# Five-axis servo take-out robot for large injection moulding machines

**Who needs it**
- Moulders with 1,300 to 2,100 t presses, who now lift bumpers, crates and bins out by hand.
- They run the presses themselves. Their own fitters do the repairs, and a stopped robot stops a press.

**What it does**
- Reaches into the open mould from above, pulls the part off, carries it beside the press, turns it flat and sets it down.
- Rolls the part by any quarter turn.

**Targets**
- Payload 40 kg with gripper, centred up to 150 mm ahead of the tool face and 100 mm off its axis.
- Travel: 2,800 mm sideways, 1,800 mm along the press, 2,100 mm vertically.
- Tool speed: 0.9 m/s horizontally, 1.2 m/s vertically.
- Repeats a position within 0.5 mm.
- One part a minute, 3,600 hours a year. Frame lasts 18,000 hours; no guide is changed more than once a year.

**Fits**
- Stands only on the fixed platen: ten M20 threads, two rows 334 mm apart, five per row at 190 mm pitch. The floor stays free.
- Parked, it reaches no more than 950 mm ahead of the foot's centre line, so that the crane can change moulds.
- Parked size: 4,900 mm sideways, 3,600 mm along the press, 3,000 mm above the platen. Mass 2,000 kg, the crane's limit.
- Grippers use M8 threads at (±53, ±53) and (±35, ±35), and M6 at (±53, ±30) and (±30, ±53).
- Supply: 220 V three-phase, 5.9 kVA; air at 0.6 MPa.

**Environment and safety**
- 45 °C above the press, oil mist, plastic dust.
- Stop buttons, press gates and fence door all stop it, to ISO 13850, without releasing the part.
- The arm must not sink if power or air fails.

**Repair**
- Guides, motors and sensors are catalogue items, changed with the robot on the press.

**Business**
- 100 a year; works cost up to €30,000.

---

## What the press and the part demand

Axes: x runs sideways along the press's top, y along the press with the mould at −y, z up from the platen. I estimate 800 kg moving sideways. Of this, 260 kg is the arm end with its payload, hanging far out over the mould. A quick stop of the vertical axis slows the tool at about 12 m/s², so 40 kg acts as 40 × (9.8 + 11.7) = 860 N.

## Design decisions

**1. The crosswise beam slides as a ram.** A fixed beam with the arm running along it would always stand about 2,480 mm ahead of the foot for 1,800 mm of travel. The crane needs everything behind 950 mm. The ram draws back until the tool face is 836 mm ahead. Its tail then reaches about 2,380 mm behind, which the size limit allows.

**2. The arm telescopes in two stages of 1,200 mm.** A single arm needs its stroke plus about 510 mm of guide length. Raised to the same height, it would end no lower than 615 + 2,100 + 510 = 3,225 mm, over the 3,000 mm limit. Two stages end at 2,654 mm and give 2,400 mm of travel.

**3. An outrigger supports the traverse beam.** A column at the far end would stand on the floor, which must stay free. A pedestal only as long as the foot would leave the far carriage 2,735 mm beyond its support. The outrigger reaches x = 1,835 and cuts that to 1,340 mm. The worst platen screws see about 9 kN each from the sideways overhang and 5 kN from the ram's reach, little for M20.

**4. Beam and ram are steel boxes.** The beam is 300 × 200 × 16 mm in S355. A 25 mm wall would add about 240 kg and use up the mass margin. The ram is 200 × 150 × 12 mm. At full reach the arm end, centred about 250 mm ahead of the ram, bends it F·L³/3EI = 2,530 × 2,330³ / (3 × 210,000 × 26.9 million) = 1.9 mm. Aluminium of that section would bend three times as far.

**5. Three size 30 rails carry the carriage.** Two lie on top of the beam and one on its front. The rear top rail has four blocks because it holds the ram down at full reach; the front top rail has two and the side rail three. The side rail rests on a 5 mm shoulder, so its screws don't carry the cross load alone.

**6. Racks drive all three linear axes.** A 40 mm ball screw 3.4 m long starts to whirl near 650 rev/min, which at 40 mm lead gives only 0.43 m/s. A belt of that length stretches under load. The pinion travels 200 mm a turn. All three axes share the pinion, drive plate and reducer frame size, so the buyer stocks fewer spares.

**7. One motor moves both arm stages.** It drives the middle stage by rack. A 50 mm steel-cord belt round that stage, clamped to the nose and to the inner stage, doubles the stroke. A second motor would add cost and ride on the moving arm. An air cylinder carries part of the weight: π/4 × (50² − 20²) × 0.45 = 740 N at the top. Without it the motor would hold 2,820 N against a rating of 2,540 N.

**8. The wrist axes cross.** C flips the part and A rolls it, each through a strain wave reducer with its own bearing. C's motor lies above the joint and drives by a short belt: 80 × 40/32 = 100:1.

| Axis | Needed | Rated / peak |
|---|---|---|
| Traverse | quick stop 800 kg × 5.3 m/s² = 4,240 N | 1,690 / 5,070 N |
| Crosswise | quick stop 510 kg × 6.7 m/s² = 3,400 N | 1,600 / 4,800 N |
| Vertical | hold 2,080 N; quick stop about 5,100 N | 2,540 / 7,620 N |
| C | hold 131 N m; quick stop about 287 N m | 170 / 300 N m |
| A | hold 39 N m; quick stop 86 N m | 85 / 200 N m |

The quick-stop forces of the linear axes leave out the rotors' own inertia, so these stops have to be tested at full payload. At the motor's peak, the vertical pinion's side load is 7,620 × √(1 + 0.386²) = 8,200 N, against 10 kN for the reducer's bearings. The present brake can put 9,400 × 1.072 = 10,100 N on them, which the softer brake asked for below must cure too. The helical teeth add 7,620 × 0.355 = 2,700 N of thrust, so the supplier has to confirm both together.

**9. The drives ride on the carriage.** In a floor cabinet, every motor and encoder lead would have to run through the traverse chain. Here that chain carries one power loom, one signal loom and an air hose. Two more chains serve the ram and the arm. The price is electronics above a hot press, so the enclosure has a filtered fan, and a wall separates it from the vertical motor's bay.

**10. Stops act in layers.** On the linear axes soft limits come first, switches trip 2 mm past them, and buffers follow at 5 mm. C and A have soft limits only. The safety relay calls a quick stop, then opens two contactors in series 0.5 s later. That closes the brakes, while the 24 V for the gripper valves stays on.

## Making 100 a year

Castings would need patterns that 100 robots hardly repay, so the cost aim leads to cut plate, stock sections and catalogue guides.

- **Pedestal:** laser- or plasma-cut S235, welded and stress relieved. Foot and deck carry 0.5 mm for grinding. The welds at the deck have an 11 mm throat.
- **Beam and ram:** sawn hollow section with welded bar pads, ground and then drilled in line. The side pad comes in four lengths to suit the mill.
- **Carriage and nose:** cut or milled plate, with screw heads sunk where neighbours lie over them.
- **Hood, shroud, boxes, trays:** laser-cut sheet, folded or rolled.
- **Arm stages:** 6063 extrusions, 220 × 140 mm, because their mass is lifted every cycle. T-slots take short nut strips, so hole pitch errors don't add up along a rail.
- **Wrist cheeks, crown, tilting body, plugs, idler forks:** milled 6061.
- **Posts, flags, strips:** sawn bar, drilled, then tapped or countersunk.
- **Pinions:** 16MnCr5, turned, broached, hobbed and case hardened, with ground bores.
- **Axles and trunnion:** turned C45.
- **End caps:** moulded ABS, 3.5 mm wall, 1° draft. At 200 a year the mould is a heavy share of their cost; folded steel is the fallback.
- **Bought:** rails, racks, servos, reducers, belts, cylinder, chains, valves, switches, electrics.

## Assembly and service

1. Weld and grind pedestal, beam and ram; bolt the beam to the deck through the spanner windows.
2. Fit rails, blocks, rack, stops and caps.
3. Fit apron, carriage plate and traverse gear, then the ram with its arm and vertical drive.
4. Fit the enclosure, then the crosswise gear and both horizontal motors. Each gear's mesh is set in its drive plate's slots.
5. Fit shroud, wrist and cables; test the stops and home the axes.

The doubling belt is open-ended. Both ends meet at the inner stage's anchor, reached by a key through two slots, so the stages stay together during a belt change. The wrist belt lies outside its cheek under one cover. The balance air must be vented by hand before arm work. Three props from the tool kit, each 1,200 mm long, hold the raised arm while its motor or belt is off. A 40 mm tube with closed ends stands on the nose plate under the upper plug's buffer, and two 20 mm square bars stand on the arm stops under the arm cap's buffers. The gaps are 1,205 mm, so the fitter straps the props to the stages and drives the arm down 5 mm onto them before he vents the air. If the motor is dead, a hoist first lifts the arm with its brake released.

## Check against the brief

- **Travel:** met; 3,200, 2,000 and 2,400 mm.
- **Speed:** met; 1.0 m/s horizontally, 1.33 m/s vertically.
- **One part a minute:** met by calculation; full strokes one after another take 6.4 + 4.0 + 4 × 2.4 / 1.33 = 17.6 s, plus starts and stops.
- **Payload and its offsets:** met at rest; to be tested in quick stops; missed if the brake has to stop the arm from full speed. C has about 4% in hand when the vertical axis alone makes a quick stop, and nothing in hand if C is turning or the ram is stopping at the same time, so the controller holds both still while the vertical axis moves. A brake stop after a mains failure, at an estimated 45 m/s² with gravity included, would put 40 × 45 × 0.33 = 590 N m on C, against 300 N m. A 24 V buffer must keep the controller alive and the brake open until the servo has made its quick stop on the energy the arm gives back; the buffer's size and its room in the supply box have to be worked out, and a test at full payload must show that this energy lasts until the brake has closed. For drive faults, a softer brake has to be worked out that keeps C within 300 N m and, even when worn, holds well over 2,820 N.
- **Part turning:** met; flip 180°, roll 360°.
- **Parked reach:** met by the robot itself, 836 mm; a gripper adds its own length, so one over 114 mm has to be parked pointing down, or taken off if it's so wide that it still reaches past 950 mm.
- **Size:** met; about 4,380 × 3,220 × 2,654 mm.
- **Mass:** met; 1,840 of 2,000 kg, and the parts still to be added must stay within the other 160 kg. It hangs level only with the ram run out 315 mm and strapped.
- **Platen and gripper threads:** met; ten 22 mm holes for M20, five per row at 190 mm pitch in rows 334 mm apart, and M8 and M6 threads at all the places asked for.
- **Supply:** to be tested. The five motors total 6.45 kW, so they can't all run at rated power together; which axes may move at once has to be worked out first and set in the controller. Air at 0.6 MPa covers the 0.45 MPa balance fill.
- **Repeatability:** to be tested.
- **Frame life:** not shown yet. The deck welds stand a stress range of 77 MPa for 18,000 hours. A crack here could drop the robot, so the usual factor of 1.35 allows only 77 / 1.35 = 57 MPa. Sides of 12 mm, a deck of 24.5 mm and ribs of 20 mm would see an estimated 72 MPa. They are 16, 34.5 and 30 mm thick, and the welds grow with the sides, so the range is at most 72 × 12 / 16 = 54 MPa. That is only 5% under the limit and rests on an estimate, so the deck's stress has to be worked out in detail, as do the welds of beam and ram, and then measured at full payload.
- **Guide life:** traverse met by estimate: (38.7/10.4)³ × 50 = 2,600 km against 216,000 × 6.4 m = 1,380 km a year. The other guides' lives have to be worked out in the same way, then tested.
- **45 °C, mist and dust:** not shown. The supply box has open vents, which need filter mats, and the temperatures in box and hood have to be worked out before the test.
- **Stops to ISO 13850, part held:** to be tested.
- **Arm holds without power or air:** met at standstill; the present brake holds 20 × 15 / 0.0318 = 9,400 N against 2,820 N. If the doubling belt breaks, though, the inner stage falls, and its buffers would not catch it. A catch that grips the inner rails as soon as the belt goes slack must be added; its force and room have to be worked out. The belt clamps hold 15 × 370 = 5,550 N against an estimated 5,100 N in a brake stop, so that stop is to be tested.
- **Repair on the press:** catalogue items met; the work itself is to be tried on the first robot.
- **Cost:** not costed; bought parts and shop work have to be added up against €30,000 before release. Welded plate, catalogue guides, shared drive parts and the single arm motor serve it.

The model that follows doesn't have the belt catch, the props, the vent filters, the mains-failure stop or the softer brake yet, and they hold up its release.

design.py (build123d, millimetres) builds the pieces and their assembly, and ends with product, the parts list, where each made piece names the folder of its shop programs. Part 1 of 5:

FILE: design.py
"""Five-axis servo take-out robot for injection moulding machines: traverse, crosswise ram, telescopic arm, C and A wrist."""
import math
from contextlib import contextmanager
from functools import cache

from build123d import *


UP, DOWN, RIGHT, LEFT, BACK, FRONT = (0, 0, 1), (0, 0, -1), (1, 0, 0), (-1, 0, 0), (0, 1, 0), (0, -1, 0)
CUT = Mode.SUBTRACT


def pm(half, middle=0):
    return [middle - half, middle + half]


def row(first, pitch, count):
    return [first + k * pitch for k in range(count)]


def ring(diameter, angles):
    return [(diameter / 2 * math.cos(math.radians(a)), diameter / 2 * math.sin(math.radians(a))) for a in angles]


def around(centres, pattern):
    return [(x + dx, y + dy) for x, y in centres for dx, dy in pattern]


def pairs(xs, ys):
    return [(x, y) for x in xs for y in ys]


def flag_runs(flag, stroke):
    """How far an axis is from home when the middle of its first and of its second flag passes a switch."""
    return pm(stroke / 2 - flag["length"] / 2 + FLAG_PAST, stroke / 2)


# ---------------------------------------------------------------- Strokes
TRAVERSE, CROSSWISE, STAGE_STROKE, FLIP, ROLL = 3200, 2000, 1200, 180, 360
OVERTRAVEL = 5  # from a soft limit to its buffer; rails and covers leave room for 20 more
GRIND = 0.5

# ---------------------------------------------------------------- Standard parts
PITCH = {3: 0.5, 4: 0.7, 5: 0.8, 6: 1, 8: 1.25, 10: 1.5, 12: 1.75, 16: 2, 24: 3}
CLEARANCE = {3: 3.4, 4: 4.5, 5: 5.5, 6: 6.6, 8: 9, 10: 11, 12: 13.5, 16: 17.5}
COUNTERBORE = {4: (8, 4.5), 5: (10, 5.5), 6: (11, 7), 8: (15, 9), 10: (18, 11), 12: (20, 13)}
LOCK_WASHERS = {4: (4.3, 7, 0.5), 5: (5.3, 9, 0.6), 6: (6.4, 10, 0.7), 8: (8.4, 13, 0.8)}  # DIN 9250, ribbed, as pressed flat: bore, outside, thickness
RAILS = {30: dict(w=28, h=26, pitch=80, m=8, sink=12), 25: dict(w=23, h=22, pitch=60, m=6, sink=9)}  # HG series profile rails
FLANGE_BLOCK = dict(size=30, w=90, h=42, length=98, holes=pairs(pm(26), pm(36)), m=10, thread=14)  # HGW30CC
TALL_BLOCK = dict(size=30, w=60, h=45, length=98, holes=pairs(pm(20), pm(20)), m=8, thread=10)  # HGH30CA
LOW_BLOCK = dict(size=25, w=48, h=36, length=84, holes=pairs(pm(17.5), pm(17.5)), m=6, thread=9)  # HGL25CA
MODULE, TEETH, TRAVEL_A_TURN, BACKLASH = 3, 20, 200, 0.2
PINION_R = TRAVEL_A_TURN / 2 / math.pi
HELIX = -math.acos(MODULE * TEETH / 2 / PINION_R)  # left-hand pinions for the catalogue's right-hand racks
PRESSURE = math.atan(math.tan(math.radians(20)) / math.cos(HELIX))
RACK_SIDE, RACK_HOLE_PITCH, RACK_HOLE_X = 29, 125, -17
RACK_BACK = RACK_SIDE - MODULE
BUFFER_D, BUFFER_L = 40, 25
PRESS, SHAFT_PRESS, SHRINK = 0.02, 0.012, 0.03  # interference of dowels and outer rings, of a k5 shaft in its bearing, and of a pinion on its shaft
DOWEL, SMALL_DOWEL, DOWEL_PLAY = (12, 30), (6, 24), 0.02
STUD_HOLE, EARTH_LUG_Z = 6.5, 4  # clinch stud M5, hardened and zinc plated
SWITCH_L, SWITCH_GAP = 75, 3  # the gap is set on the switch's thread
FLAG = dict(name="Flag", length=100, h=28, screws=pm(35), screw=40)  # as long as a stop from full speed: 94 on the traverse, 75 crosswise
TALL_FLAG = dict(name="Tall flag", length=50, h=40, screws=pm(12), screw=55)  # the vertical axis stops in 38
FLAG_W, FLAG_PAST, COUNTERSINK = 16, 2, 2.24  # a flag ends just past its soft limit; ISO 10642 heads lie flush in its face

# ---------------------------------------------------------------- Pedestal, about the middle of the foot
FOOT_L, FOOT_W, FOOT_T = 880, 390, 40 - GRIND
FOOT_HOLES, FOOT_HOLE_D = pairs(row(-380, 190, 5), pm(167)), 22  # ten M20 to the fixed platen
PEDESTAL_W, PEDESTAL_H, PLATE_T, SIDE_T, DECK_T = 280, 535, 12, 16, 35 - GRIND
WEB_W, WEB_INSET = PEDESTAL_W - 2 * SIDE_T, 20
HEEL, TOE, KNEE, TIP, CREST, NAPE = (-390, FOOT_T), (430, FOOT_T), (550, 242), (1775, 395), (1835, PEDESTAL_H), (-120, PEDESTAL_H)
WINDOWS_X, WINDOW_Z, WINDOW_L, WINDOW_H = (240, 1665), 467, 110, 72
DECK_RIB_T, DECK_RIB_H = 30, 60
DECK_RIBS_X = [x + dx for x in WINDOWS_X for dx in pm((WINDOW_L + DECK_RIB_T) / 2)]
DECK_X = (-100, 1810)
BULKHEADS_X, BULKHEAD_H = (560, 800), 190
BEAM_BOLTS, BEAM_BOLT_L = pairs([x + dx for x in WINDOWS_X for dx in pm(25)], pm(95)), 55
BEAM_DOWELS = [(140, 0), (1765, 0)]

# ---------------------------------------------------------------- Traverse beam, about its axis over the foot
BEAM_W, BEAM_H, BEAM_WALL, BEAM_R = 300, 200, 16, 24
BEAM_X = (-440, 3590)
BEAM_Z, BEAM_TOP = PEDESTAL_H + BEAM_H / 2, PEDESTAL_H + BEAM_H
DIAPHRAGM_T, DIAPHRAGM_PLAY, END_DIAPHRAGMS, INNER_DIAPHRAGMS = 10, 1, (BEAM_X[0] + 15, BEAM_X[1] - 15), row(450, 750, 4)
PAD_W, PAD_T = 40, 15 - GRIND
LIFTING_EYES = pairs((520, 920), [10])  # M24; the robot hangs level from them at traverse home, with the ram run out 315 and strapped
X_RAIL_FROM, X_RAIL_L = -300, 3760
TOP_RAILS_Y, SIDE_RAIL_Z = pm(105), 598
SIDE_PADS, SIDE_PAD_PITCH, SIDE_PAD_GAP = 4, 12 * RAILS[30]["pitch"], 2  # lengths that fit the mill
SIDE_PAD_L = SIDE_PAD_PITCH - SIDE_PAD_GAP
SHOULDER_Y, SHOULDER_H, SHOULDER_RELIEF = -RAILS[30]["w"] / 2, 5, (3.5, 1)  # the shoulder of an HG30 rail
X_RACK_FROM, X_RACK_L, X_RACK_BACK, RACK_PAD = 45, 3375, -55, 25
STOP_W, STOP_H, STOP_L, STOP_SLOPE = 160, 80, 49, 28
STOP_BUFFERS_Y, STOP_BUFFER_Z, STOP_SCREWS = pm(40), 65, pairs([25], row(-63, 42, 4))  # the whole edge of the carriage plate lands on the buffers
CAP_L, CAP_W, CAP_H, CAP_WALL, CAP_DRAFT = 287, 354, 212, 3.5, 1
CAP_RAKE, CAP_RISE, CAP_KNEE, CAP_CORNER, CAP_EDGE, CAP_LEAD = 30, 14, 130, 25, 14, 15
CAP_SCREWS, CAP_GROOVES = pairs((30, 85), pm(110)), row(-104, 52, 5)
CAP_HOLE, CAP_SLEEVE_D, CAP_SLEEVE_FLANGE = 7.5, 7, (10, 1.5)  # the screws clamp steel sleeves to the beam, and the plastic has room to grow round them

# ---------------------------------------------------------------- Carriage, about the underside of its plate
HOME_X = -25
CARRIAGE_Z, CARRIAGE_T = BEAM_TOP + PAD_T + FLANGE_BLOCK["h"], 24
CARRIAGE_HALF, CARRIAGE_FRONT, CARRIAGE_BACK, CABLE_BAY = 290, -328, 425, (-120, 165)
STOP_FACES = (HOME_X - CARRIAGE_HALF - OVERTRAVEL - BUFFER_L, HOME_X + TRAVERSE + CARRIAGE_HALF + OVERTRAVEL + BUFFER_L)
SIDE_BLOCKS_X = row(-200, 200, 3)
TOP_BLOCKS_X = (SIDE_BLOCKS_X[::2], row(-165, 110, 4))  # on the front rail, and on the rear one, which holds the ram down at full reach
TOP_BLOCKS = [(x, y) for xs, y in zip(TOP_BLOCKS_X, TOP_RAILS_Y) for x in xs]
APRON_L, APRON_T, APRON_H = 540, 20, CARRIAGE_Z - PEDESTAL_H
APRON_BACK = -BEAM_W / 2 - PAD_T - FLANGE_BLOCK["h"]
APRON_SCREWS_X = (-245, -165, -60, 60, 165, 245)
GUSSETS_X, GUSSET_FOOT, GUSSET_HEAD, GUSSET_KNEE = pm(128), 60, 100, -120
GUSSET_SCREWS_Z, GUSSET_SCREWS_Y = row(-225, 90, 3), (-35, -80)
RISER_L, RISER_H = 100, 26
Y_RAILS_X = pm(70)
Y_BLOCKS = pairs(Y_RAILS_X, (-264, 295))
BUMPER_W, BUMPER_H, BUMPER_Y, BUMPER_SCREWS = 40, 70, (-310, 305), pairs([0], row(-280, 62, 10))
SHROUD_X, SHROUD_FRONT, SHROUD_BACK, SHROUD_FROM, SHROUD_RETURN = 418, -366, 403, 145, 275
SHROUD_H, SHROUD_T, SHROUD_R, SHROUD_GATE = 186, 2, 50, (230, 36)
SHROUD_POSTS_Y, SHROUD_EAR_X, EAR_W = pm(240), 180, 60
X_SWITCHES, Y_SWITCHES = pairs((-180, -40), [50]), pairs([126], (-195, 160))  # home and far end; neither passes the other's flag

# ---------------------------------------------------------------- Ram, about the middle of its front end
RAM_W, RAM_H, RAM_WALL, RAM_R, RAM_L, RAM_RAKE, TAIL_T = 200, 150, 12, 18, 2655, 40, 4
RAM_FRONT = -340
RAM_Z = CARRIAGE_Z + CARRIAGE_T + RISER_H + FLANGE_BLOCK["h"] + PAD_T + RAM_H / 2
RAM_PAD_L, LEDGE_W, LEDGE_FROM = 2715, 80, 54
Y_RAIL_L = RAM_PAD_L
Y_RACK_FROM, Y_RACK_L, Y_PITCH_X = 585, 2125, 134
RAM_EYE, RAM_EYE_D = (40, 23), 25
RAM_BUFFER_Z, TAIL_STOP_W, TAIL_STOP_L, TAIL_STOP_H = -128, 45, 40, 74
TAIL_STOP_Y = BUMPER_Y[1] + OVERTRAVEL + BUFFER_L + CROSSWISE + TAIL_STOP_L / 2 - RAM_FRONT
Y_FLAGS = [(x, y + run - RAM_FRONT) for (x, y), run in zip(Y_SWITCHES, flag_runs(FLAG, CROSSWISE))]
FLANGE_W, FLANGE_T, SHELF_L, SHELF_T, SHELF_BACK = 220, 20 - GRIND, 220, 15, 1
FLANGE_SCREWS, FLANGE_DOWELS = pairs((-65, 0, 65), pm(39)), pairs(pm(65), [0])
BRACES_X, BRACE_SCREWS_Z = pm(101), row(36, 40, 3)
BRACE = [(0, 0), (210, 0), (210, 16), (85, 26, 30), (25, 141), (0, 141)]

# ---------------------------------------------------------------- Nose, about the lower front edge of its plate
NOSE_W, NOSE_H, NOSE_T, NOSE_Z = 230, 540, 25, 770
NOSE_Y = RAM_FRONT - FLANGE_T - NOSE_T
Z_RAILS_X = pm(80)
NOSE_BLOCKS = pairs(Z_RAILS_X, (60, 475))
Z_PITCH_X, Z_DRIVE_Z = -23, 390
Z_SWITCHES = pairs([Z_PITCH_X + RACK_HOLE_X], (13, 498))
CYLINDER_AT, CYLINDER_D, CYLINDER_BORE, CYLINDER_L, CYLINDER_Z, ROD_D = (152, -43), 55, 50, 1490, 95, 20
CYLINDER_CLAMPS_Z, CLAMP_T, CLAMP_R = (430, 515), 16, 37

# ---------------------------------------------------------------- Telescope, each stage about the middle of its lower end
STAGE_W, STAGE_D, STAGE_WALL, SLOT_WALL, STAGE_R = 220, 140, 5, 3.5, 5
MIDDLE_L, MIDDLE_Z, MIDDLE_Y = 1800, 740, NOSE_Y - TALL_BLOCK["h"] - STAGE_D / 2
INNER_L, INNER_Z, INNER_Y = 1900, 615, MIDDLE_Y - STAGE_D - LOW_BLOCK["h"]
MIDDLE_SLOT = dict(lip=6, neck=9, strip=(16, 10))
INNER_SLOT = dict(lip=5, neck=7, strip=(16, 8))
STRIP_HOLES, STRIP_GAP = {30: 11, 25: 6}, 2  # by rail size; short nut strips float in their slot, so that pitch errors don't add up along a rail
Z_RAIL_FROM, Z_RAIL_L, Z_RACK_FROM, Z_RACK_L = 5, 1780, 285, 1375
INNER_RAILS_X, INNER_RAIL_FROM, INNER_RAIL_L = pm(80), 105, 1790
MIDDLE_BLOCKS = pairs(INNER_RAILS_X, row(75, 200, 3))
Z_FLAGS = [NOSE_Z + z + run - MIDDLE_Z for (_, z), run in zip(Z_SWITCHES, flag_runs(TALL_FLAG, STAGE_STROKE))]  # arm up and arm down
PLUG_T, SPIGOT_L, PLUG_SCREW_Z = 20, 45, 30
SPIGOT_PLAY, SPIGOT_LEAD = 0.2, 1  # from the measured inside of each lot of extrusion, to which the spigots are milled
MIDDLE_PLUG_SCREWS, INNER_PLUG_SCREWS = row(-48, 40, 3), row(-45, 40, 3)
PLUG_BUFFER, SMALL_BUFFERS, SMALL_BUFFER = (80, 125), pairs(pm(102), [88]), (20, 15)
ARM_STOP, ARM_STOPS_X, ARM_STOP_SCREWS = (20, 30, 35), pm(103), pairs([-4], (-27, -8))  # about the middle of its upper inner edge
ARM_STOP_Z = INNER_Z + INNER_L - STAGE_STROKE - SMALL_BUFFER[1] - OVERTRAVEL - MIDDLE_Z
BELT_X, BELT_W, BELT_T, CHANNEL_W, CHANNEL_D = 15, 50, 2.5, 72, 16  # AT10 steel-cord belt, its back over the idlers' tips
IDLER_D, IDLER_W, IDLER_TEETH, IDLERS_Y, IDLER_Z = 62, 52, 20, (-49, 32), 52
FORK_W, FORK_CHEEK, FORK_H, FORK_BASE, FORK_FOOT, FORK_FLANGE, FORK_GAP = 74, 10, 90, 15, 110, 21, 4
FORK_Y = sum(IDLERS_Y) / 2
FORK_BOLTS, FORK_JACKS = pairs(pm(47), [0]), pairs(pm(47), pm(38))  # beside the cheeks, so that tension and tracking are set with the belt on
GRIP_W, GRIP_L, GRIP_T, GRIP_GROOVE, ANCHOR_LEDGE, GRIP_SCREWS = 68, 160, 8, 2.5, 20, pairs(pm(30), row(-45, 30, 4))
GRIP_TEETH, BELT_BED = row(-70, 10, 15), BELT_W + 1  # 15 teeth of 370 N each, against 5100 N when the brake snatches the loaded arm
TOOTH_TIP, TOOTH_FLANK = 5, 25  # AT10
BELT_BACK, BELT_FRONT = IDLERS_Y[1] + IDLER_D / 2, IDLERS_Y[0] - IDLER_D / 2  # the toothed side of each run
NOSE_ANCHOR_Z, NOSE_ANCHOR_T, NOSE_ANCHOR_SCREWS = 508, NOSE_Y - MIDDLE_Y - BELT_BACK, pairs([0], (-13, 17))
ARM_ANCHOR_Z, ARM_ANCHOR_T = 1777, MIDDLE_Y + BELT_FRONT - INNER_Y - STAGE_D / 2
ACCESS_SLOTS_X, ACCESS_SLOT = pm(21), (125, 12)
BELT_ENDS = -47  # where they butt, from the middle of the slots; each has a grip of its own
ARM_GRIPS, ARM_ANCHOR_SCREWS = pairs([BELT_X], pm(GRIP_L / 2, BELT_ENDS)), pairs(ACCESS_SLOTS_X, (BELT_ENDS, 3, 33))
PANEL_W, PANEL_H, PANEL_T, PANEL_Z, GAUGE_HOLE = 110, 130, 3, 600, 36
PANEL_SCREWS, GAUGES, GAUGE_SCREWS = pairs(pm(46), pm(56)), pairs(pm(21), pm(24)), [(-10, -10), (10, 10)]
POD_Z, POD_H, POD_OUT, POD_Y, POD_T, POD_CHAMFER = 1485, 415, 84, (-57, 66), 1.5, 50
POD_POSTS = pairs((-42, 5), (POD_Z + 62, POD_Z + POD_H - 62))
VALVES_AT, ARM_JUNCTION_AT, EJECTORS_AT = (-25, 1650), (36, 1690), pairs(row(-44, 18, 4), [1775])
ARM_PORTS, PORT_D = pairs([42], row(1760, 35, 3)), 25
TOOL_AIR_AT, TOOL_AIR_HOLE, TOOL_AIR_PORTS = (0, 130), 44, ring(28, row(30, 60, 6))

# ---------------------------------------------------------------- Wrist, about the point where C and A cross
WRIST_DROP, CHEEK_IN, CHEEK_T, CHEEK_R, CHEEK_TOP_R, C_CENTRES = 298, 95, 15, 100, 85, 205
CROWN_T, CROWN_D, CROWN_SPIGOT, CROWN_WINDOW = 25, 148, 55, (120, 70)
CROWN_SCREWS_Y, CROWN_FRONT_SCREWS_X, CROWN_SCREW_Z = (-38, 24), pm(75), 34
CHEEK_SCREWS_Y, HOOD_SCREWS_X, MOTOR_HOOD_Z, MOTOR_HOOD_T = (-60, 0, 60), pm(60), 150, 1.5
CHEEK_DOWELS_Y, CHEEK_DOWEL_DEPTH = pm(45), 14  # they keep both bearings of C in line
COVER_H, COVER_WALL, COVER_EDGE, COVER_INSET = 42, 3, 6, 1
COVER_SCREWS = [*ring(2 * (CHEEK_R - 10), (205, 335)), *around([(0, C_CENTRES)], ring(2 * (CHEEK_TOP_R - 10), (40, 140))), *pairs(pm(83), [100])]
C_CASE_SCREWS, C_PILOT, C_OUTPUT_SCREWS, TILT_PILOT = ring(125, row(22.5, 45, 8)), 80, ring(88, (75, 105, 255, 285)), 40  # size 32 strain wave unit
A_CASE_SCREWS, A_OUTPUT_SCREWS, TOOL_PILOT = ring(96, (60, 120, 240, 300)), ring(55, row(30, 60, 6)), 30  # size 25 strain wave unit
TILT_W, TILT_H, TILT_Y, TILT_WINDOW, LEAD_SLOT = 90, 104, (-60, 40), 68, 18
ADAPTER_D, ADAPTER_T, A_UNIT_L = 110, 15, 60
TRUNNION_FLANGE, TRUNNION_BORE, TRUNNION_BEARING = 10, 16, (25, 47, 12)  # 6005
IDLER_BEARING = (17, 35, 10)  # 6003
LEAD_HOLE, TENSION_SLOT = (-22, 255), 4
TOOL_W, TOOL_T, TOOL_NOTCH = 135, 25, (9, 40)
TOOL_M8, TOOL_M6 = pairs(pm(53), pm(53)) + pairs(pm(35), pm(35)), pairs(pm(53), pm(30)) + pairs(pm(30), pm(53))
TOOL_FACE = -TILT_Y[0] + ADAPTER_T + A_UNIT_L + TOOL_T
PULLEY_TEETH, PULLEY_PITCH, PULLEY_FACE, PULLEY_FLANGE, PULLEY_HUB, PULLEY_BORE = (32, 40), 5, 16, 1.5, (36, 8), 19  # HTD 5M
GROOVE_R, GROOVE_DEPTH, GROOVE_FLANK, GROOVE_TIP = 1.6, 2.2, 6, 0.5  # ISO 13050 H5M
C_RATIO, A_RATIO = 80, 100

# ---------------------------------------------------------------- Drives, about the mounting face of the reducer
MAIN_MOTOR = dict(frame=130, length=130, cap=45, pilot=110, circle=145, m=8, shaft=(22, 57))  # 130 flange servo
BRAKED_MOTOR = dict(MAIN_MOTOR, length=180)
C_MOTOR = dict(frame=80, length=135, cap=25, pilot=70, circle=90, m=6, shaft=(19, 35), key=(6, 12))  # 80 flange servo
A_MOTOR = dict(frame=60, length=125, cap=25, pilot=50, circle=70, m=5, shaft=(14, 30), key=(5, 9))  # 60 flange servo
REDUCER_W, REDUCER_PILOT, REDUCER_SCREWS = 115, 90, ring(130, row(45, 90, 4))
REDUCER_L, LONG_REDUCER_L, LONG_NECK = 140, 165, 14
DRIVE_PLATE, DRIVE_PLATE_T, DRIVE_SLOTS, DRIVE_SLIDE = (124, 180), 15, pairs((-10, 28), pm(76)), 8
PINION_DROP, PINION_HUB, PINION_BORE, PINION_KEY, PINION_RECESS, PINION_WASHER = 70, (50, 16), 32, (10, 19.3), (42, 12), (40, 4)
PINION_WELL, KEYWAY_PLAY = (92, 76), 0.1  # the keyway is at the wide end of D10, so that the hot pinion does not catch on the key
X_DRIVE, Y_DRIVE = (200, X_RACK_BACK + RACK_BACK + PINION_R), (Y_PITCH_X + PINION_R, 330)
X_DRIVE_SCREWS = [(X_DRIVE[0] - y, X_DRIVE[1] + x) for x, y in DRIVE_SLOTS]
Z_DRIVE = (Z_PITCH_X + PINION_R, Z_DRIVE_Z)
POST_L, POST_T = 60, 25
POST_H = RAM_Z - RAM_H / 2 + PINION_DROP + 1 - DRIVE_PLATE_T - CARRIAGE_Z - CARRIAGE_T

# ---------------------------------------------------------------- Cable chains and their trays
CHAIN, SMALL_CHAIN = dict(h=50, w=90, wall=5, side=7, lanes=21, d=28), dict(h=36, w=66, wall=4, side=4, lanes=17, d=20)
CHAIN_END_L, CHAIN_END_SCREWS, JUNCTION_L, CHAIN_EAR_SCREWS = 50, pm(15), 60, pairs(pm(12), [68])
TRAY_T, TRAY_H, CHAIN_PLAY = 2.5, 32, 1
TRAY_W = CHAIN["w"] + 2 * (CHAIN_PLAY + TRAY_T)
X_CHAIN = dict(CHAIN, r=100, stubs=(150, 30))
X_SPACER_T, X_TRAY, X_FIXED_END, X_MOVING_END, X_JUNCTION = 20, (950, 2450), 1540, 85, -45
X_LOOP = (1720, 215, CARRIAGE_Z - X_SPACER_T - X_CHAIN["r"] - CHAIN["h"] / 2)
X_TRAY_Z = X_LOOP[2] - X_CHAIN["r"] - CHAIN["h"] / 2 - TRAY_T
X_SPACER_SCREWS = [x + dx for x in (X_JUNCTION, X_MOVING_END) for dx in CHAIN_END_SCREWS]
TRAY_BRACKETS_X, BRACKET_W, BRACKET_T, BRACKET_SCREWS = row(1060, 750, 4), 60, 5, pairs(pm(16), [600])
Y_CHAIN = dict(CHAIN, r=125, stubs=(100, 30))
Y_LOOP, Y_TRAY, Y_FIXED_END, Y_JUNCTION = (-160, 1620, 890), (330, 1200), 485, 365
Y_TRAY_Z = Y_LOOP[2] - Y_CHAIN["r"] - CHAIN["h"] / 2 - TRAY_T
TRAY_ARM, TRAY_ARM_Y, TRAY_ARM_SCREWS = (40, 420), 345, (20, 60)
TRAY_ARM_X = Y_LOOP[0] + TRAY_W / 2 + TRAY_ARM[0] / 2
DUCT_Y, DUCT_T, DUCT_SCREWS_Y, DUCT_SCREW_Z, Y_MOVING_END, RAM_JUNCTION = (10, 1925), 2, row(120, 340, 6), 46, 1900, 45
DUCT_Z = Y_LOOP[2] + Y_CHAIN["r"] - CHAIN["h"] / 2 - RAM_Z
Z_CHAIN = dict(SMALL_CHAIN, r=100, stubs=(30, 30))
Z_LOOP, Z_FIXED_END, Z_PAD_T, Z_BRACKET_T = (-153, -540, 860), 895, 10, 5
Z_BRACKET_SCREWS_Z = (135, 215)
GUIDE_L, GUIDE_T, GUIDE_LEGS = 120, 2, (45, 22)
RECEIVER_AT, RECEIVER_D, RECEIVER_L, RECEIVER_SCREWS, REGULATOR_AT = (515, -45), 100, 750, pm(395), (60, -30)

# ---------------------------------------------------------------- Enclosure over the carriage
HOOD_X, HOOD_T, HOOD_Z = (-303, 83), 1.5, 267
HOOD_H, HOOD_FRONT, HOOD_BACK = 291, -328, 530
HOOD_LINE = [(HOOD_FRONT, 0), (HOOD_FRONT, 236, 15), (-225, HOOD_H, 150), (300, HOOD_H, 250), (HOOD_BACK, 56, 40), (HOOD_BACK, 0)]
NEST_X, NEST_Y, NEST_H, NEST_T = -135, 76, 225, 2  # room for the vertical drive, walled off from the electrics
NEST_NOTCH = [(HOOD_FRONT - 5, -5), (-108, -5), (-108, 51), (HOOD_FRONT - 5, 51)]
CHEVRONS = [(y, 106, 46, 38, 17) for y in row(-250, 80, 4)]
CHEVRONS += [(45 + 58 * k, z, 16, 14, 17) for k in range(4) for z in (191 + 14 * k, 38 - 6 * k)]
CHASSIS_T, CHASSIS_Y, CHASSIS_WALL_H, RIB_H, HOOD_PLAY = 4, (-325, 525), 180, 66, 1
LIP_FROM, LIP_H, LIP_RELIEF = 280, 34, 10  # the lip begins behind the vents
HOOD_SCREWS_LEFT, HOOD_SCREWS_RIGHT = pairs((-260, 120, 470), [22]), pairs((440, 495), [22])
STAND, STAND_X, STAND_FOOT, STAND_SCREWS = (60, 160, 5), -253, (90, 260, 10), pairs((-272, -218), pm(112))
STAND_H = HOOD_Z - CARRIAGE_T - STAND_FOOT[2]
BEACON_AT, FAN_AT, FAN_W, FAN_SCREWS = (5, 10), (0, 100), 120, pairs(pm(52.5), pm(52.5))
FLOOR_GROMMETS, WALL_GROMMETS = [(-255, 215), (-255, 300), (-255, -112)], [(130, 81), (200, 156)]
FLOOR_HOLE, WALL_HOLE = 50, 40  # they pass the plugs, so that the hood comes off its leads
LOOM_ENTRY, SWITCH_ENTRY, MOTOR_ENTRY, ENTRY_SQUEEZE = (33, 15), (23, 5), (21, 11), 0.4  # split grommets close round the leads, and their holes press them shut
CONTROLLER_AT, RESISTOR_AT, IO_BOARD_AT, CHASSIS_EARTH = (-80, 235), (-180, -30), (-200, -225), (-160, 430)
HOOD_EARTH, FAN_GUARD_T, FAN_RELIEF = (250, 205), 1, 7
BOARD, BOARD_HOLES, STANDOFF_L = (160, 100, 1.6), pairs(pm(74), pm(44)), 10
PLUG_H, IO_INPUTS, IO_OUTPUTS, IO_PLUG = 7, pairs(row(20, -14, 6), [-40]), [(50, 40), (20, 40)], (70, 0)  # headers, in the board's layout

# ---------------------------------------------------------------- Supply box behind the pedestal
BOX_AT, BOX_L, BOX_H, BOX_D, BOX_T, BOX_LIP, BOX_GAP, LID_T = (160, 370), 640, 280, 150, 4, 28, 10, 1.5
BOX_SCREWS, LID_SCREWS = pairs(pm(250), pm(118)), pairs(pm(302), pm(100))
MAINS_ROW, CONTROL_ROW = 65, -65
RELAY_BOARD_AT, BOX_EARTH, LID_EARTH, FILTER_AT, FILTER_SCREWS = (95, CONTROL_ROW), (-240, 0), (-260, 30), (590, 370), pairs(pm(36), [0])
MODULES = {  # width, length and height of each unit that stands on two feet
    "Circuit breaker": (54, 85, 70), "Mains filter": (120, 70, 55), "Contactor": (45, 80, 85), "Power supply": (160, 90, 35),
    "Control breaker": (36, 85, 70), "Safety relay": (45, 100, 115),
    "Drive controller": (240, 260, 185), "Braking resistor": (70, 180, 65), "Balance regulator": (40, 50, 70),
    "Valve island": (50, 130, 65), "Vacuum ejector": (15, 60, 55), "Arm junction": (54, 70, 70), "Tool air outlet": (54, 50, 22)}
BOX_MODULES = [("Circuit breaker", -190, MAINS_ROW), ("Mains filter", -50, MAINS_ROW), ("Contactor", 65, MAINS_ROW), ("Contactor", 125, MAINS_ROW),
               ("Control breaker", -190, CONTROL_ROW), ("Power supply", -80, CONTROL_ROW), ("Safety relay", 215, CONTROL_ROW)]
PANEL_PARTS = {"Isolator": (42, 85), "Stop button": (106, 85), "Mains inlet": (42, -5), "Press socket": (106, -5), "Fence socket": (42, -90), "Pendant socket": (106, -90)}
RELAY_PLUGS = {"Supply": (-72, 0), "Fence socket": (-72, -22), "Stop button": (-55, -38), "Press stops": (-24, -38), "Press signals": (9, -38), "Pendant socket": (45, -38),
               "Safety relay": (70, 0), "Contactor 1": (-30, 40), "Contactor 2": (30, 40), "Loom": (0, 40)}
PANEL_HOLE, PANEL_PART_SCREWS = 30, pm(26)
OUTLET_AT, OUTLET_HOLE, OUTLET_SCREWS = (65, 95), (84, 40), pm(28)


# ================================================================ Features
def at(points, way=UP):
    """Places whose z axis points the given way."""
    return [Plane(origin=p, x_dir=BACK if way[0] else RIGHT, z_dir=way).location for p in points]


def on_z(points, z, way=UP):
    return at([(x, y, z) for x, y in points], way)


def on_y(points, y, way):
    return at([(x, y, z) for x, z in points], way)


def on_x(points, x, way):
    return at([(x, y, z) for y, z in points], way)


def both_sides(points, half):
    return on_x(points, half, RIGHT) + on_x(points, -half, LEFT)


def block(x, y, z, mode=Mode.ADD):
    """A box between two values on each axis."""
    with Locations((sum(x) / 2, sum(y) / 2, sum(z) / 2)):
        Box(abs(x[1] - x[0]), abs(y[1] - y[0]), abs(z[1] - z[0]), mode=mode)


def boss(places, d, height):
    with Locations(*places):
        Cylinder(d / 2, height, align=(Align.CENTER, Align.CENTER, Align.MIN))


def drill(places, d, depth):
    with Locations(*places):
        Hole(d / 2, depth)


def clear(places, m, depth):
    drill(places, CLEARANCE[m], depth)


def counterbore(places, m, depth, sink=None):
    clear(places, m, depth)
    drill(places, COUNTERBORE[m][0], sink or COUNTERBORE[m][1])


def tap(places, m, depth):
    """A thread through a wall, drawn at its major diameter."""
    drill(places, m, depth)


def tap_blind(places, m, depth):
    """A blind thread, with the tap drill three pitches deeper."""
    core, floor = (m - PITCH[m]) / 2, -depth - 3 * PITCH[m]
    tool = turned([(0, 0), (m / 2, 0), (m / 2, -depth), (core, -depth), (core, floor), (0, floor - 0.6 * core)])
    with Locations(*places):
        add(tool, mode=CUT)


def countersink(places, m, depth):
    head = COUNTERSINK * m / 2
    tool = turned([(0, 0), (head, 0), (0, -head)])
    clear(places, m, depth)
    with Locations(*places):
        add(tool, mode=CUT)


def ream_blind(places, d, depth):
    tool = turned([(0, 0), (d / 2, 0), (d / 2, -depth), (0, -depth - 0.3 * d)])
    with Locations(*places):
        add(tool, mode=CUT)


def seat(places, d, depth, lead=0.5):
    """A bored seat with its lead-in."""
    tool = turned([(0, 0), (d / 2 + lead, 0), (d / 2, -lead), (d / 2, -depth), (0, -depth)])
    with Locations(*places):
        add(tool, mode=CUT)


def outline(points):
    """A closed outline; a third number rounds that corner."""
    corners = []
    for k, p in enumerate(points):
        here, before, after = (Vector(*q[:2]) for q in (p, points[k - 1], points[(k + 1) % len(points)]))
        if len(p) < 3 or not p[2]:
            corners.append((here, None, here))
            continue
        a, b = (before - here).normalized(), (after - here).normalized()
        half = math.radians(a.get_angle(b)) / 2
        run = p[2] / math.tan(half)
        corners.append((here + a * run, here + (a + b).normalized() * (p[2] / math.sin(half) - p[2]), here + b * run))
    if sum(p[0] * q[1] - q[0] * p[1] for p, q in zip(points, [*points[1:], points[0]])) < 0:
        corners = [c[::-1] for c in corners[::-1]]
    edges = []
    for (start, crown, end), following in zip(corners, corners[1:] + corners[:1]):
        if crown is not None:
            edges.append(Edge.make_three_point_arc(start, crown, end))
        if (following[0] - end).length > 1e-6:
            edges.append(Edge.make_line(end, following[0]))
    return Face(Wire(edges))


def beside(points, distance):
    """The open line moved to its left; rounded corners keep their centres."""
    flat = [Vector(*p[:2]) for p in points]
    ways = [(b - a).normalized() for a, b in zip(flat, flat[1:])]
    out = []
    for p, here, a, b in zip(points, flat, ways[:1] + ways, ways + ways[-1:]):
        shift = Vector(-a.Y - b.Y, a.X + b.X) * (distance / (1 + a.dot(b)))
        radius = p[2] - math.copysign(1, a.cross(b).Z) * distance if len(p) > 2 else 0
        out.append((here.X + shift.X, here.Y + shift.Y, radius))
    return out


def folded(points, t):
    """The section of a bent sheet: the points are one face with its radii, and the metal lies to their left."""
    return outline(beside(points, 0) + beside(points, t)[::-1])


def rounded(x, y, r):
    return outline([(x[0], y[0], r), (x[1], y[0], r), (x[1], y[1], r), (x[0], y[1], r)])


def turned(points):
    """A solid of revolution about z from (radius, z) points."""
    return Solid.revolve(Plane.XZ * outline(points), 360, Axis.Z)


def stepped(steps):
    """A plain shaft from (diameter, from, to) steps in rising order."""
    return turned([(0, steps[0][1]), *[(d / 2, z) for d, *ends in steps for z in ends], (0, steps[-1][2])])


def slab(section, axis, span, mode=Mode.ADD):
    """Extrudes a section along x (drawn in y, z), y (drawn in x, z) or z (drawn in x, y)."""
    plane = {"x": Plane.YZ.offset(span[0]), "y": Plane.XZ.offset(-span[1]), "z": Plane.XY.offset(span[0])}[axis]
    extrude(plane * section, amount=span[1] - span[0], dir=plane.z_dir, mode=mode)


def rail_holes(size, length):
    pitch = RAILS[size]["pitch"]
    count = int((length - 30) // pitch) + 1
    return row((length - (count - 1) * pitch) / 2, pitch, count)


def strip_length(size):
    return STRIP_HOLES[size] * RAILS[size]["pitch"] - STRIP_GAP


def strip_starts(size, length):
    """Where each nut strip begins, along a rail of that length."""
    return [hole - rail_holes(size, strip_length(size))[0] for hole in rail_holes(size, length)[::STRIP_HOLES[size]]]


def rack_holes(length):
    return row(RACK_HOLE_PITCH / 2, RACK_HOLE_PITCH, length // RACK_HOLE_PITCH)


def across(pattern):
    return [(y, x) for x, y in pattern]


def feet(name, centre, turned_round=False):
    """The two fixing holes of an electric or pneumatic unit."""
    pattern = pairs([0], pm(MODULES[name][1] / 2 + 6))
    return around([centre], across(pattern) if turned_round else pattern)


def motor_screws(motor):
    return ring(motor["circle"], row(45, 90, 4))


# ================================================================ Pedestal
@cache
def make_foot():
    with BuildPart() as part:
        with BuildSketch():
            RectangleRounded(FOOT_L, FOOT_W, 20)
        extrude(amount=FOOT_T)
        drill(on_z(FOOT_HOLES, FOOT_T), FOOT_HOLE_D, FOOT_T)
    return part.part


def pedestal_side():
    with BuildSketch() as side:
        add(outline([HEEL, TOE, (*KNEE, 45), (*TIP, 45), CREST, NAPE]))
        with Locations(*pairs(WINDOWS_X, [WINDOW_Z])):  # spanner windows
            RectangleRounded(WINDOW_L, WINDOW_H, 6, mode=CUT)
    return side.sketch


@cache
def make_pedestal_front():
    with BuildPart() as part:
        slab(pedestal_side(), "y", (-SIDE_T, 0))
    return part.part


@cache
def make_pedestal_back():
    with BuildPart() as part:
        slab(pedestal_side(), "y", (0, SIDE_T))
        tap(on_y(around([BOX_AT], BOX_SCREWS) + around([FILTER_AT], FILTER_SCREWS), SIDE_T, BACK), 6, SIDE_T)
    return part.part


@cache
def make_pedestal_deck():
    with BuildPart() as part:
        block(DECK_X, pm(WEB_W / 2), (0, DECK_T))
        clear(on_z(BEAM_BOLTS, DECK_T), 16, DECK_T)
        drill(on_z(BEAM_DOWELS, DECK_T), DOWEL[0] - PRESS, DECK_T)
    return part.part


WEBS = {"heel": (NAPE, HEEL, 36, 18), "toe": (TOE, KNEE, 6, -4), "belly": (KNEE, TIP, 14, 10)}  # from, to, and how far short of each


def web(name):
    a, b, start, end = WEBS[name]
    with BuildPart() as part:
        block((start, round(math.dist(a, b)) - end), pm(WEB_W / 2), (0, PLATE_T))
    return part.part


@cache
def make_heel_web():
    return web("heel")


@cache
def make_toe_web():
    return web("toe")


@cache
def make_belly_web():
    return web("belly")


@cache
def make_bulkhead():
    with BuildPart() as part:
        with BuildSketch(Plane.YZ):
            Rectangle(WEB_W, BULKHEAD_H, align=(Align.CENTER, Align.MAX))
            with Locations((0, -BULKHEAD_H / 2)):
                Circle(40, mode=CUT)
        extrude(amount=PLATE_T)
    return part.part


@cache
def make_deck_rib():  # on each side of a window, it takes the pull of the beam's bolts from the deck into the sides
    with BuildPart() as part:
        block(pm(DECK_RIB_T / 2), pm(WEB_W / 2), (-DECK_RIB_H, 0))
    return part.part


# ================================================================ Traverse beam
def box_section(w, h, wall, r):
    with BuildSketch() as section:
        RectangleRounded(w, h, r)
        RectangleRounded(w - 2 * wall, h - 2 * wall, r - wall, mode=CUT)
    return section.sketch


def at_both_stops(pattern, lead=0):
    return [(face + way * (x - lead), y) for face, way in zip(STOP_FACES, (-1, 1)) for x, y in pattern]


X_FLAGS = [(HOME_X + x + run, y) for (x, y), run in zip(X_SWITCHES, flag_runs(FLAG, TRAVERSE))]


@cache
def make_traverse_beam():
    top, back = BEAM_H / 2, BEAM_W / 2
    with BuildPart() as part:
        slab(box_section(BEAM_W, BEAM_H, BEAM_WALL, BEAM_R), "x", BEAM_X)
        tap(on_z(BEAM_BOLTS, -top, DOWN), 16, BEAM_WALL)
        drill(on_z(BEAM_DOWELS, -top, DOWN), 12.3, BEAM_WALL)  # the dowels guide the beam down; its bolts hold it
        clear(on_z(at_both_stops(STOP_SCREWS), top), 10, BEAM_WALL)
        drill(on_z(at_both_stops(STOP_SCREWS), -top, DOWN), 20, BEAM_WALL)  # key holes
        tap(on_z(at_both_stops(CAP_SCREWS, CAP_LEAD), top), 5, BEAM_WALL)
        tap(on_z(around(X_FLAGS, pairs(FLAG["screws"], [0])), top), 6, BEAM_WALL)
        tap(on_z(LIFTING_EYES, top), 24, BEAM_WALL)
        tap(on_y(around(pairs(TRAY_BRACKETS_X, [-BEAM_Z]), BRACKET_SCREWS), back, BACK), 8, BEAM_WALL)
        drill(on_y(pairs(INNER_DIAPHRAGMS, pm(40)), back, BACK) + on_z(pairs(INNER_DIAPHRAGMS, pm(60)), -top, DOWN), 25, BEAM_WALL)  # plug welds
    return part.part


@cache
def make_diaphragm():
    with BuildPart() as part:
        with BuildSketch(Plane.YZ):
            RectangleRounded(BEAM_W - 2 * (BEAM_WALL + DIAPHRAGM_PLAY), BEAM_H - 2 * (BEAM_WALL + DIAPHRAGM_PLAY), 16)
            Circle(40, mode=CUT)
        extrude(amount=DIAPHRAGM_T / 2, both=True)
    return part.part


@cache
def make_rail_pad():  # ground on the beam; it has no shoulder, so the master rail is set to a straightedge and the other from its carriage
    with BuildPart() as part:
        block(pm(X_RAIL_L / 2), pm(PAD_W / 2), (0, PAD_T))
        tap(on_z([(x - X_RAIL_L / 2, 0) for x in rail_holes(30, X_RAIL_L)], PAD_T), 8, PAD_T)
    return part.part


@cache
def make_side_pad():  # the side rail lies on its shoulder, which is ground on the beam with the other pads
    with BuildPart() as part:
        block(pm(SIDE_PAD_L / 2), pm(PAD_W / 2), (0, PAD_T))
        block(pm(SIDE_PAD_L / 2), (-PAD_W / 2, SHOULDER_Y), (PAD_T, PAD_T + SHOULDER_H))
        block(pm(SIDE_PAD_L / 2), (SHOULDER_Y, SHOULDER_Y + SHOULDER_RELIEF[0]), (PAD_T - SHOULDER_RELIEF[1], PAD_T), CUT)
        tap(on_z([(x - SIDE_PAD_L / 2, 0) for x in rail_holes(30, SIDE_PAD_L)], PAD_T), 8, PAD_T)
    return part.part


@cache
def make_rack_pad():  # ground with the rail pads; the rack is set by a dial gauge on the carriage
    with BuildPart() as part:
        block(pm(X_RACK_L / 2), (0, RACK_PAD), (0, RACK_PAD - GRIND))
        tap(on_z([(x - X_RACK_L / 2, RACK_BACK + RACK_HOLE_X) for x in rack_holes(X_RACK_L)], RACK_PAD - GRIND), 8, RACK_PAD)
    return part.part


@cache
def make_end_stop():
    lean = STOP_H / 2 * math.tan(math.radians(STOP_SLOPE))
    with BuildPart() as part:
        slab(outline([(0, 0), (STOP_L + lean, 0), (STOP_L - lean, STOP_H), (0, STOP_H)]), "y", pm(STOP_W / 2))
        tap_blind(on_x(pairs(STOP_BUFFERS_Y, [STOP_BUFFER_Z]), 0, LEFT), 10, 16)
        tap_blind(on_z(STOP_SCREWS, 0, DOWN), 10, 22)
    return part.part


CAP_SEAT = Rot(0, CAP_DRAFT, 0)  # the inside of the cap's roof, which lies on the beam


@cache
def cap_body(inset):
    """About the middle of the mouth's upper inside edge; it tapers toward its nose."""
    slope, top, bottom, tip = math.tan(math.radians(CAP_DRAFT)), CAP_WALL - inset, CAP_WALL - CAP_H + inset, CAP_L - inset
    half = CAP_W / 2 - inset
    with BuildPart() as body:
        slab(outline([(0, bottom), (CAP_KNEE, bottom + slope * CAP_KNEE, 400), (tip - CAP_RAKE, bottom + CAP_RISE), (tip, top - slope * tip), (0, top)]), "y", pm(CAP_W))
        slab(outline([(0, -half), (CAP_L, slope * CAP_L - half), (CAP_L, half - slope * CAP_L), (0, half)]), "z", pm(CAP_W), Mode.INTERSECT)
        fillet([e for e in body.edges() if e.center().X > 200 and e.bounding_box().size.Z > 150], CAP_CORNER - inset)
        fillet([e for e in body.edges() if e.center().X > 1 and e.bounding_box().size.Z < 50 and (abs(e.center().Y) > 100 or e.center().X > 200)], CAP_EDGE - inset)
    return body.part


@cache
def cap_skin():
    with BuildPart() as recesses:
        with BuildSketch(Plane.YZ.offset(CAP_L)):  # two rows of grooves, and a field for the name
            with Locations(*pairs(CAP_GROOVES, (-38, -156))):
                SlotOverall(46, 12, rotation=90)
            with Locations((0, -97)):
                RectangleRounded(240, 58, 6)
        extrude(amount=-2 * CAP_RAKE)
        add(Pos(-1.2, 0, 0) * cap_body(0), mode=CUT)
    with BuildPart() as skin:
        add(cap_body(0))
        add(recesses.part, mode=CUT)
    return skin.part


@cache
def cap_moulding():
    reach, half = CAP_LEAD + 74, STOP_W / 2 + 1
    with BuildPart() as part:
        add(cap_skin())
        add(cap_body(CAP_WALL), mode=CUT)
        slab(outline([(0, -half - 2), (reach, -half, 3), (reach, half, 3), (0, half + 2)]), "z", pm(2 * CAP_WALL), CUT)  # clears the end stop
    return part.part


@cache
def make_end_cap():
    with BuildPart() as part:
        add(cap_moulding())
        drill([CAP_SEAT * p for p in on_z(CAP_SCREWS, CAP_WALL)], CAP_HOLE, CAP_WALL + 1)
    return part.part


def flag(kind):
    with BuildPart() as part:
        block(pm(kind["length"] / 2), pm(FLAG_W / 2), (0, kind["h"]))
        countersink(on_z(pairs(kind["screws"], [0]), kind["h"]), 6, kind["h"])
    return part.part


@cache
def make_flag():
    return flag(FLAG)


@cache
def make_tall_flag():  # stands over the vertical rack, so that the switches don't see the rack
    return flag(TALL_FLAG)


# ================================================================ Chain trays
def tray_section():
    half = TRAY_W / 2
    return folded([(-half, TRAY_H), (-half, 0, 2 * TRAY_T), (half, 0, 2 * TRAY_T), (half, TRAY_H)], TRAY_T)


@cache
def make_traverse_tray():
    with BuildPart() as part:
        slab(tray_section(), "x", (0, X_TRAY[1]))
        clear(on_z([(X_FIXED_END - X_TRAY[0] + x, 0) for x in CHAIN_END_SCREWS], TRAY_T), 5, TRAY_T)
    return part.part


@cache
def make_tray_bracket():
    reach = X_LOOP[1] + TRAY_W / 2 + 5 - BEAM_W / 2
    with BuildPart() as part:
        slab(folded([(0, 105), (0, -BRACKET_T, 2.2 * BRACKET_T), (reach, -BRACKET_T)], BRACKET_T), "x", pm(BRACKET_W / 2))
        clear(on_y([(x, z - X_TRAY_Z) for x, z in BRACKET_SCREWS], BRACKET_T, BACK), 8, BRACKET_T)
    return part.part


@cache
def make_crosswise_tray():
    with BuildPart() as part:
        slab(tray_section(), "y", (0, Y_TRAY[1]))
        clear(on_z([(0, y - Y_TRAY[0] + dy) for y in (Y_JUNCTION, Y_FIXED_END) for dy in CHAIN_END_SCREWS], TRAY_T), 5, TRAY_T)
    return part.part


@cache
def make_tray_arm():
    side, length = TRAY_ARM
    with BuildPart() as part:
        block(pm(side / 2), (0, length), (-side, 0))
        tap_blind(on_z(pairs([0], TRAY_ARM_SCREWS), 0), 10, 20)
    return part.part


@cache
def make_chain_spacer():
    with BuildPart() as part:
        block((X_JUNCTION - JUNCTION_L / 2, X_MOVING_END + CHAIN_END_L / 2), pm(20), (-X_SPACER_T, 0))
        clear(on_z(pairs(X_SPACER_SCREWS, [0]), 0), 5, X_SPACER_T)
    return part.part


@cache
def make_ram_duct():
    out, r = -RAM_W / 2 - 110, 2 * DUCT_T
    with BuildPart() as part:
        slab(folded([(out, DUCT_Z + 18), (out, DUCT_Z - DUCT_T, r), (-RAM_W / 2, DUCT_Z - DUCT_T, r), (-RAM_W / 2, DUCT_SCREW_Z + 10)], DUCT_T), "y", DUCT_Y)
        clear(on_x(pairs(DUCT_SCREWS_Y, [DUCT_SCREW_Z]), -RAM_W / 2, RIGHT), 6, DUCT_T)
        clear(on_z([(Y_LOOP[0], y + dy) for y in (RAM_JUNCTION, Y_MOVING_END) for dy in CHAIN_END_SCREWS], DUCT_Z), 5, DUCT_T)
    return part.part


Z_FIXED_EAR = around([(Z_LOOP[1] + Z_CHAIN["r"] - NOSE_Y, Z_FIXED_END - NOSE_Z)], CHAIN_EAR_SCREWS)
Z_MOVING_EAR = around([(Z_LOOP[1] - Z_CHAIN["r"] - INNER_Y, POD_Z)], CHAIN_EAR_SCREWS)

@cache
def make_chain_bracket():
    low, high = Z_BRACKET_SCREWS_Z
    with BuildPart() as part:
        slab(rounded((-78, NOSE_T), (low - 15, high + 15), 6), "x", (-Z_BRACKET_T, 0))
        clear(on_x(pairs([NOSE_T / 2], Z_BRACKET_SCREWS_Z), 0, RIGHT), 6, Z_BRACKET_T)
        tap(on_x(Z_FIXED_EAR, 0, RIGHT), 5, Z_BRACKET_T)
    return part.part


@cache
def make_chain_pad():
    with BuildPart() as part:
        block((-Z_PAD_T, 0), pm(20), (0, 80))
        clear(on_x(CHAIN_EAR_SCREWS, 0, RIGHT), 5, Z_PAD_T)
    return part.part


GUIDE_SCREWS = pairs(MIDDLE_PLUG_SCREWS[:2], [PLUG_SCREW_Z])


@cache
def make_chain_guide():  # keeps the hanging loop from swaying
    near, far = -STAGE_W / 2, Z_LOOP[0] - Z_CHAIN["w"] / 2 - CHAIN_PLAY - GUIDE_T
    floor = Z_LOOP[2] - Z_CHAIN["r"] - Z_CHAIN["h"] / 2 - MIDDLE_Z - GUIDE_T
    with BuildPart() as part:
        slab(folded([(far, GUIDE_LEGS[1]), (far, floor, 2 * GUIDE_T), (near, floor, 2 * GUIDE_T), (near, GUIDE_LEGS[0])], GUIDE_T), "y", pm(GUIDE_L / 2, Z_LOOP[1] - MIDDLE_Y))
        clear(on_x(GUIDE_SCREWS, near, RIGHT), 6, GUIDE_T)
    return part.part


# ================================================================ Carriage
APRON_TOP_SCREWS = pairs(APRON_SCREWS_X, [APRON_BACK - APRON_T / 2])
GUSSET_TOP_SCREWS = pairs(GUSSETS_X, [APRON_BACK - APRON_T + y for y in GUSSET_SCREWS_Y])
SIDE_BLOCK_SCREWS = around(pairs(SIDE_BLOCKS_X, [SIDE_RAIL_Z - CARRIAGE_Z]), FLANGE_BLOCK["holes"])
TRAY_ARM_BOLTS = pairs([TRAY_ARM_X], [TRAY_ARM_Y + y for y in TRAY_ARM_SCREWS])


@cache
def make_carriage_plate():
    half, t = CARRIAGE_HALF, CARRIAGE_T
    front_ear = [(SHROUD_EAR_X - EAR_W / 2, CARRIAGE_FRONT, 10), (SHROUD_EAR_X - EAR_W / 2, SHROUD_FRONT), (SHROUD_EAR_X + EAR_W / 2, SHROUD_FRONT), (SHROUD_EAR_X + EAR_W / 2, CARRIAGE_FRONT, 10)]
    with BuildPart() as part:
        with BuildSketch():
            add(outline([(-half, CARRIAGE_FRONT, 15), *front_ear, (half, CARRIAGE_FRONT, 15), (half, CARRIAGE_BACK - 45), (half - 45, CARRIAGE_BACK),
                         (CABLE_BAY[0], CARRIAGE_BACK), (*CABLE_BAY, 15), (-half, CABLE_BAY[1])]))
            with Locations((X_DRIVE[0], X_DRIVE[1] + DRIVE_SLIDE / 2)):
                SlotOverall(*PINION_WELL, rotation=90, mode=CUT)
        extrude(amount=t)
        counterbore(on_z(around(TOP_BLOCKS, FLANGE_BLOCK["holes"]) + APRON_TOP_SCREWS + TRAY_ARM_BOLTS, t), 10, t)
        counterbore(on_z(GUSSET_TOP_SCREWS, t), 6, t)
        counterbore(on_z(around(Y_BLOCKS, across(FLANGE_BLOCK["holes"])) + around([Y_DRIVE], DRIVE_SLOTS), 0, DOWN), 10, t)
        tap(on_z(X_DRIVE_SCREWS + BUMPER_SCREWS, t), 10, t)
        tap(on_z(STAND_SCREWS, t), 8, t)
        tap(on_z(X_SWITCHES + Y_SWITCHES, t), 12, t)  # M12 x 1
        clear(on_z(pairs(X_SPACER_SCREWS, [X_LOOP[1]]), t), 5, t)
        tap_blind(on_x(pairs(SHROUD_POSTS_Y, [t / 2]), half, RIGHT), 10, 18)
        tap_blind(on_y([(SHROUD_EAR_X, t / 2)], SHROUD_FRONT, FRONT), 6, 13)
    return part.part


@cache
def make_apron():
    with BuildPart() as part:
        slab(outline([(-APRON_L / 2, -APRON_H, 12), (APRON_L / 2, -APRON_H, 12), (APRON_L / 2, 0), (-APRON_L / 2, 0)]), "y", (-APRON_T, 0))
        counterbore(on_y(SIDE_BLOCK_SCREWS, -APRON_T, FRONT), 10, APRON_T)
        counterbore(on_y(pairs(GUSSETS_X, GUSSET_SCREWS_Z), 0, BACK), 6, APRON_T)
        tap_blind(on_z(pairs(APRON_SCREWS_X, [-APRON_T / 2]), 0), 10, 20)
    return part.part


@cache
def make_apron_gusset():
    with BuildPart() as part:
        slab(outline([(0, 0), (-GUSSET_HEAD, 0), (-GUSSET_HEAD, -30), (-GUSSET_FOOT, GUSSET_KNEE, 60), (-GUSSET_FOOT, -APRON_H, 12), (0, -APRON_H)]), "x", pm(PLATE_T / 2))
        tap_blind(on_y(pairs([0], GUSSET_SCREWS_Z), 0, BACK) + on_z(pairs([0], GUSSET_SCREWS_Y), 0), 6, 15)
    return part.part


@cache
def make_riser():
    with BuildPart() as part:
        slab(rounded(pm(FLANGE_BLOCK["w"] / 2), pm(RISER_L / 2), 5), "z", (0, RISER_H))
        clear(on_z(across(FLANGE_BLOCK["holes"]), RISER_H), 10, RISER_H)
    return part.part


@cache
def make_bumper():  # a spine that stiffens the carriage plate under the ram; the ram's buffers strike its ends
    with BuildPart() as part:
        block(pm(BUMPER_W / 2), BUMPER_Y, (0, BUMPER_H))
        counterbore(on_z(BUMPER_SCREWS, BUMPER_H), 10, BUMPER_H)
    return part.part


@cache
def make_drive_post():
    holes = pairs(sorted({x for x, _ in DRIVE_SLOTS}), [0])
    middle = sum(x for x, _ in holes) / 2
    with BuildPart() as part:
        block(pm(POST_L / 2, middle), pm(POST_T / 2), (0, POST_H))
        tap_blind(on_z(holes, POST_H) + on_z(holes, 0, DOWN), 10, 21)
    return part.part


@cache
def make_drive_plate():  # its slots set the mesh
    with BuildPart() as part:
        with BuildSketch():
            RectangleRounded(*DRIVE_PLATE, 8)
            with Locations(*DRIVE_SLOTS):
                SlotCenterToCenter(DRIVE_SLIDE, CLEARANCE[10], mode=CUT)
        extrude(amount=-DRIVE_PLATE_T)
        seat(on_z([(0, 0)], 0), REDUCER_PILOT, DRIVE_PLATE_T, 1)
        counterbore(on_z(REDUCER_SCREWS, -DRIVE_PLATE_T, DOWN), 8, DRIVE_PLATE_T)
    return part.part


def pinion_section():
    base, root, tip = PINION_R * math.cos(PRESSURE), PINION_R - 1.25 * MODULE, PINION_R + MODULE
    involute = lambda a: math.tan(a) - a
    half = lambda r: (TRAVEL_A_TURN / TEETH / 2 - BACKLASH) / 2 / PINION_R + involute(PRESSURE) - involute(math.acos(min(1, base / r)))
    polar = lambda r, a: (r * math.cos(a), r * math.sin(a))
    radii, step = [base + (tip - base) * (k / 5) ** 1.5 for k in range(6)], 2 * math.pi / TEETH
    with BuildSketch() as section:
        with BuildLine():
            for a in row(0, step, TEETH):
                Line(polar(root, a - half(base)), polar(base, a - half(base)))
                Spline([polar(r, a - half(r)) for r in radii])
                ThreePointArc(polar(tip, a - half(tip)), polar(tip, a), polar(tip, a + half(tip)))
                Spline([polar(r, a + half(r)) for r in radii[::-1]])
                Line(polar(base, a + half(base)), polar(root, a + half(base)))
                ThreePointArc(polar(root, a + half(base)), polar(root, a + step / 2), polar(root, a + step - half(base)))
        make_face()
    return section.face()


def pinion_blank(bore, outside=2 * (PINION_R + MODULE)):
    (hub_d, hub_l), (recess_d, recess_l), r = PINION_HUB, PINION_RECESS, bore / 2
    top = RACK_SIDE + hub_l
    return turned([(recess_d / 2, 0), (outside / 2, 0), (outside / 2, RACK_SIDE), (hub_d / 2, RACK_SIDE, 1), (hub_d / 2, top - 1), (hub_d / 2 - 1, top),
                   (PINION_BORE / 2 + 1, top), (r, top - 1 - PINION_BORE / 2 + r), (r, recess_l), (recess_d / 2, recess_l, 0.8)])
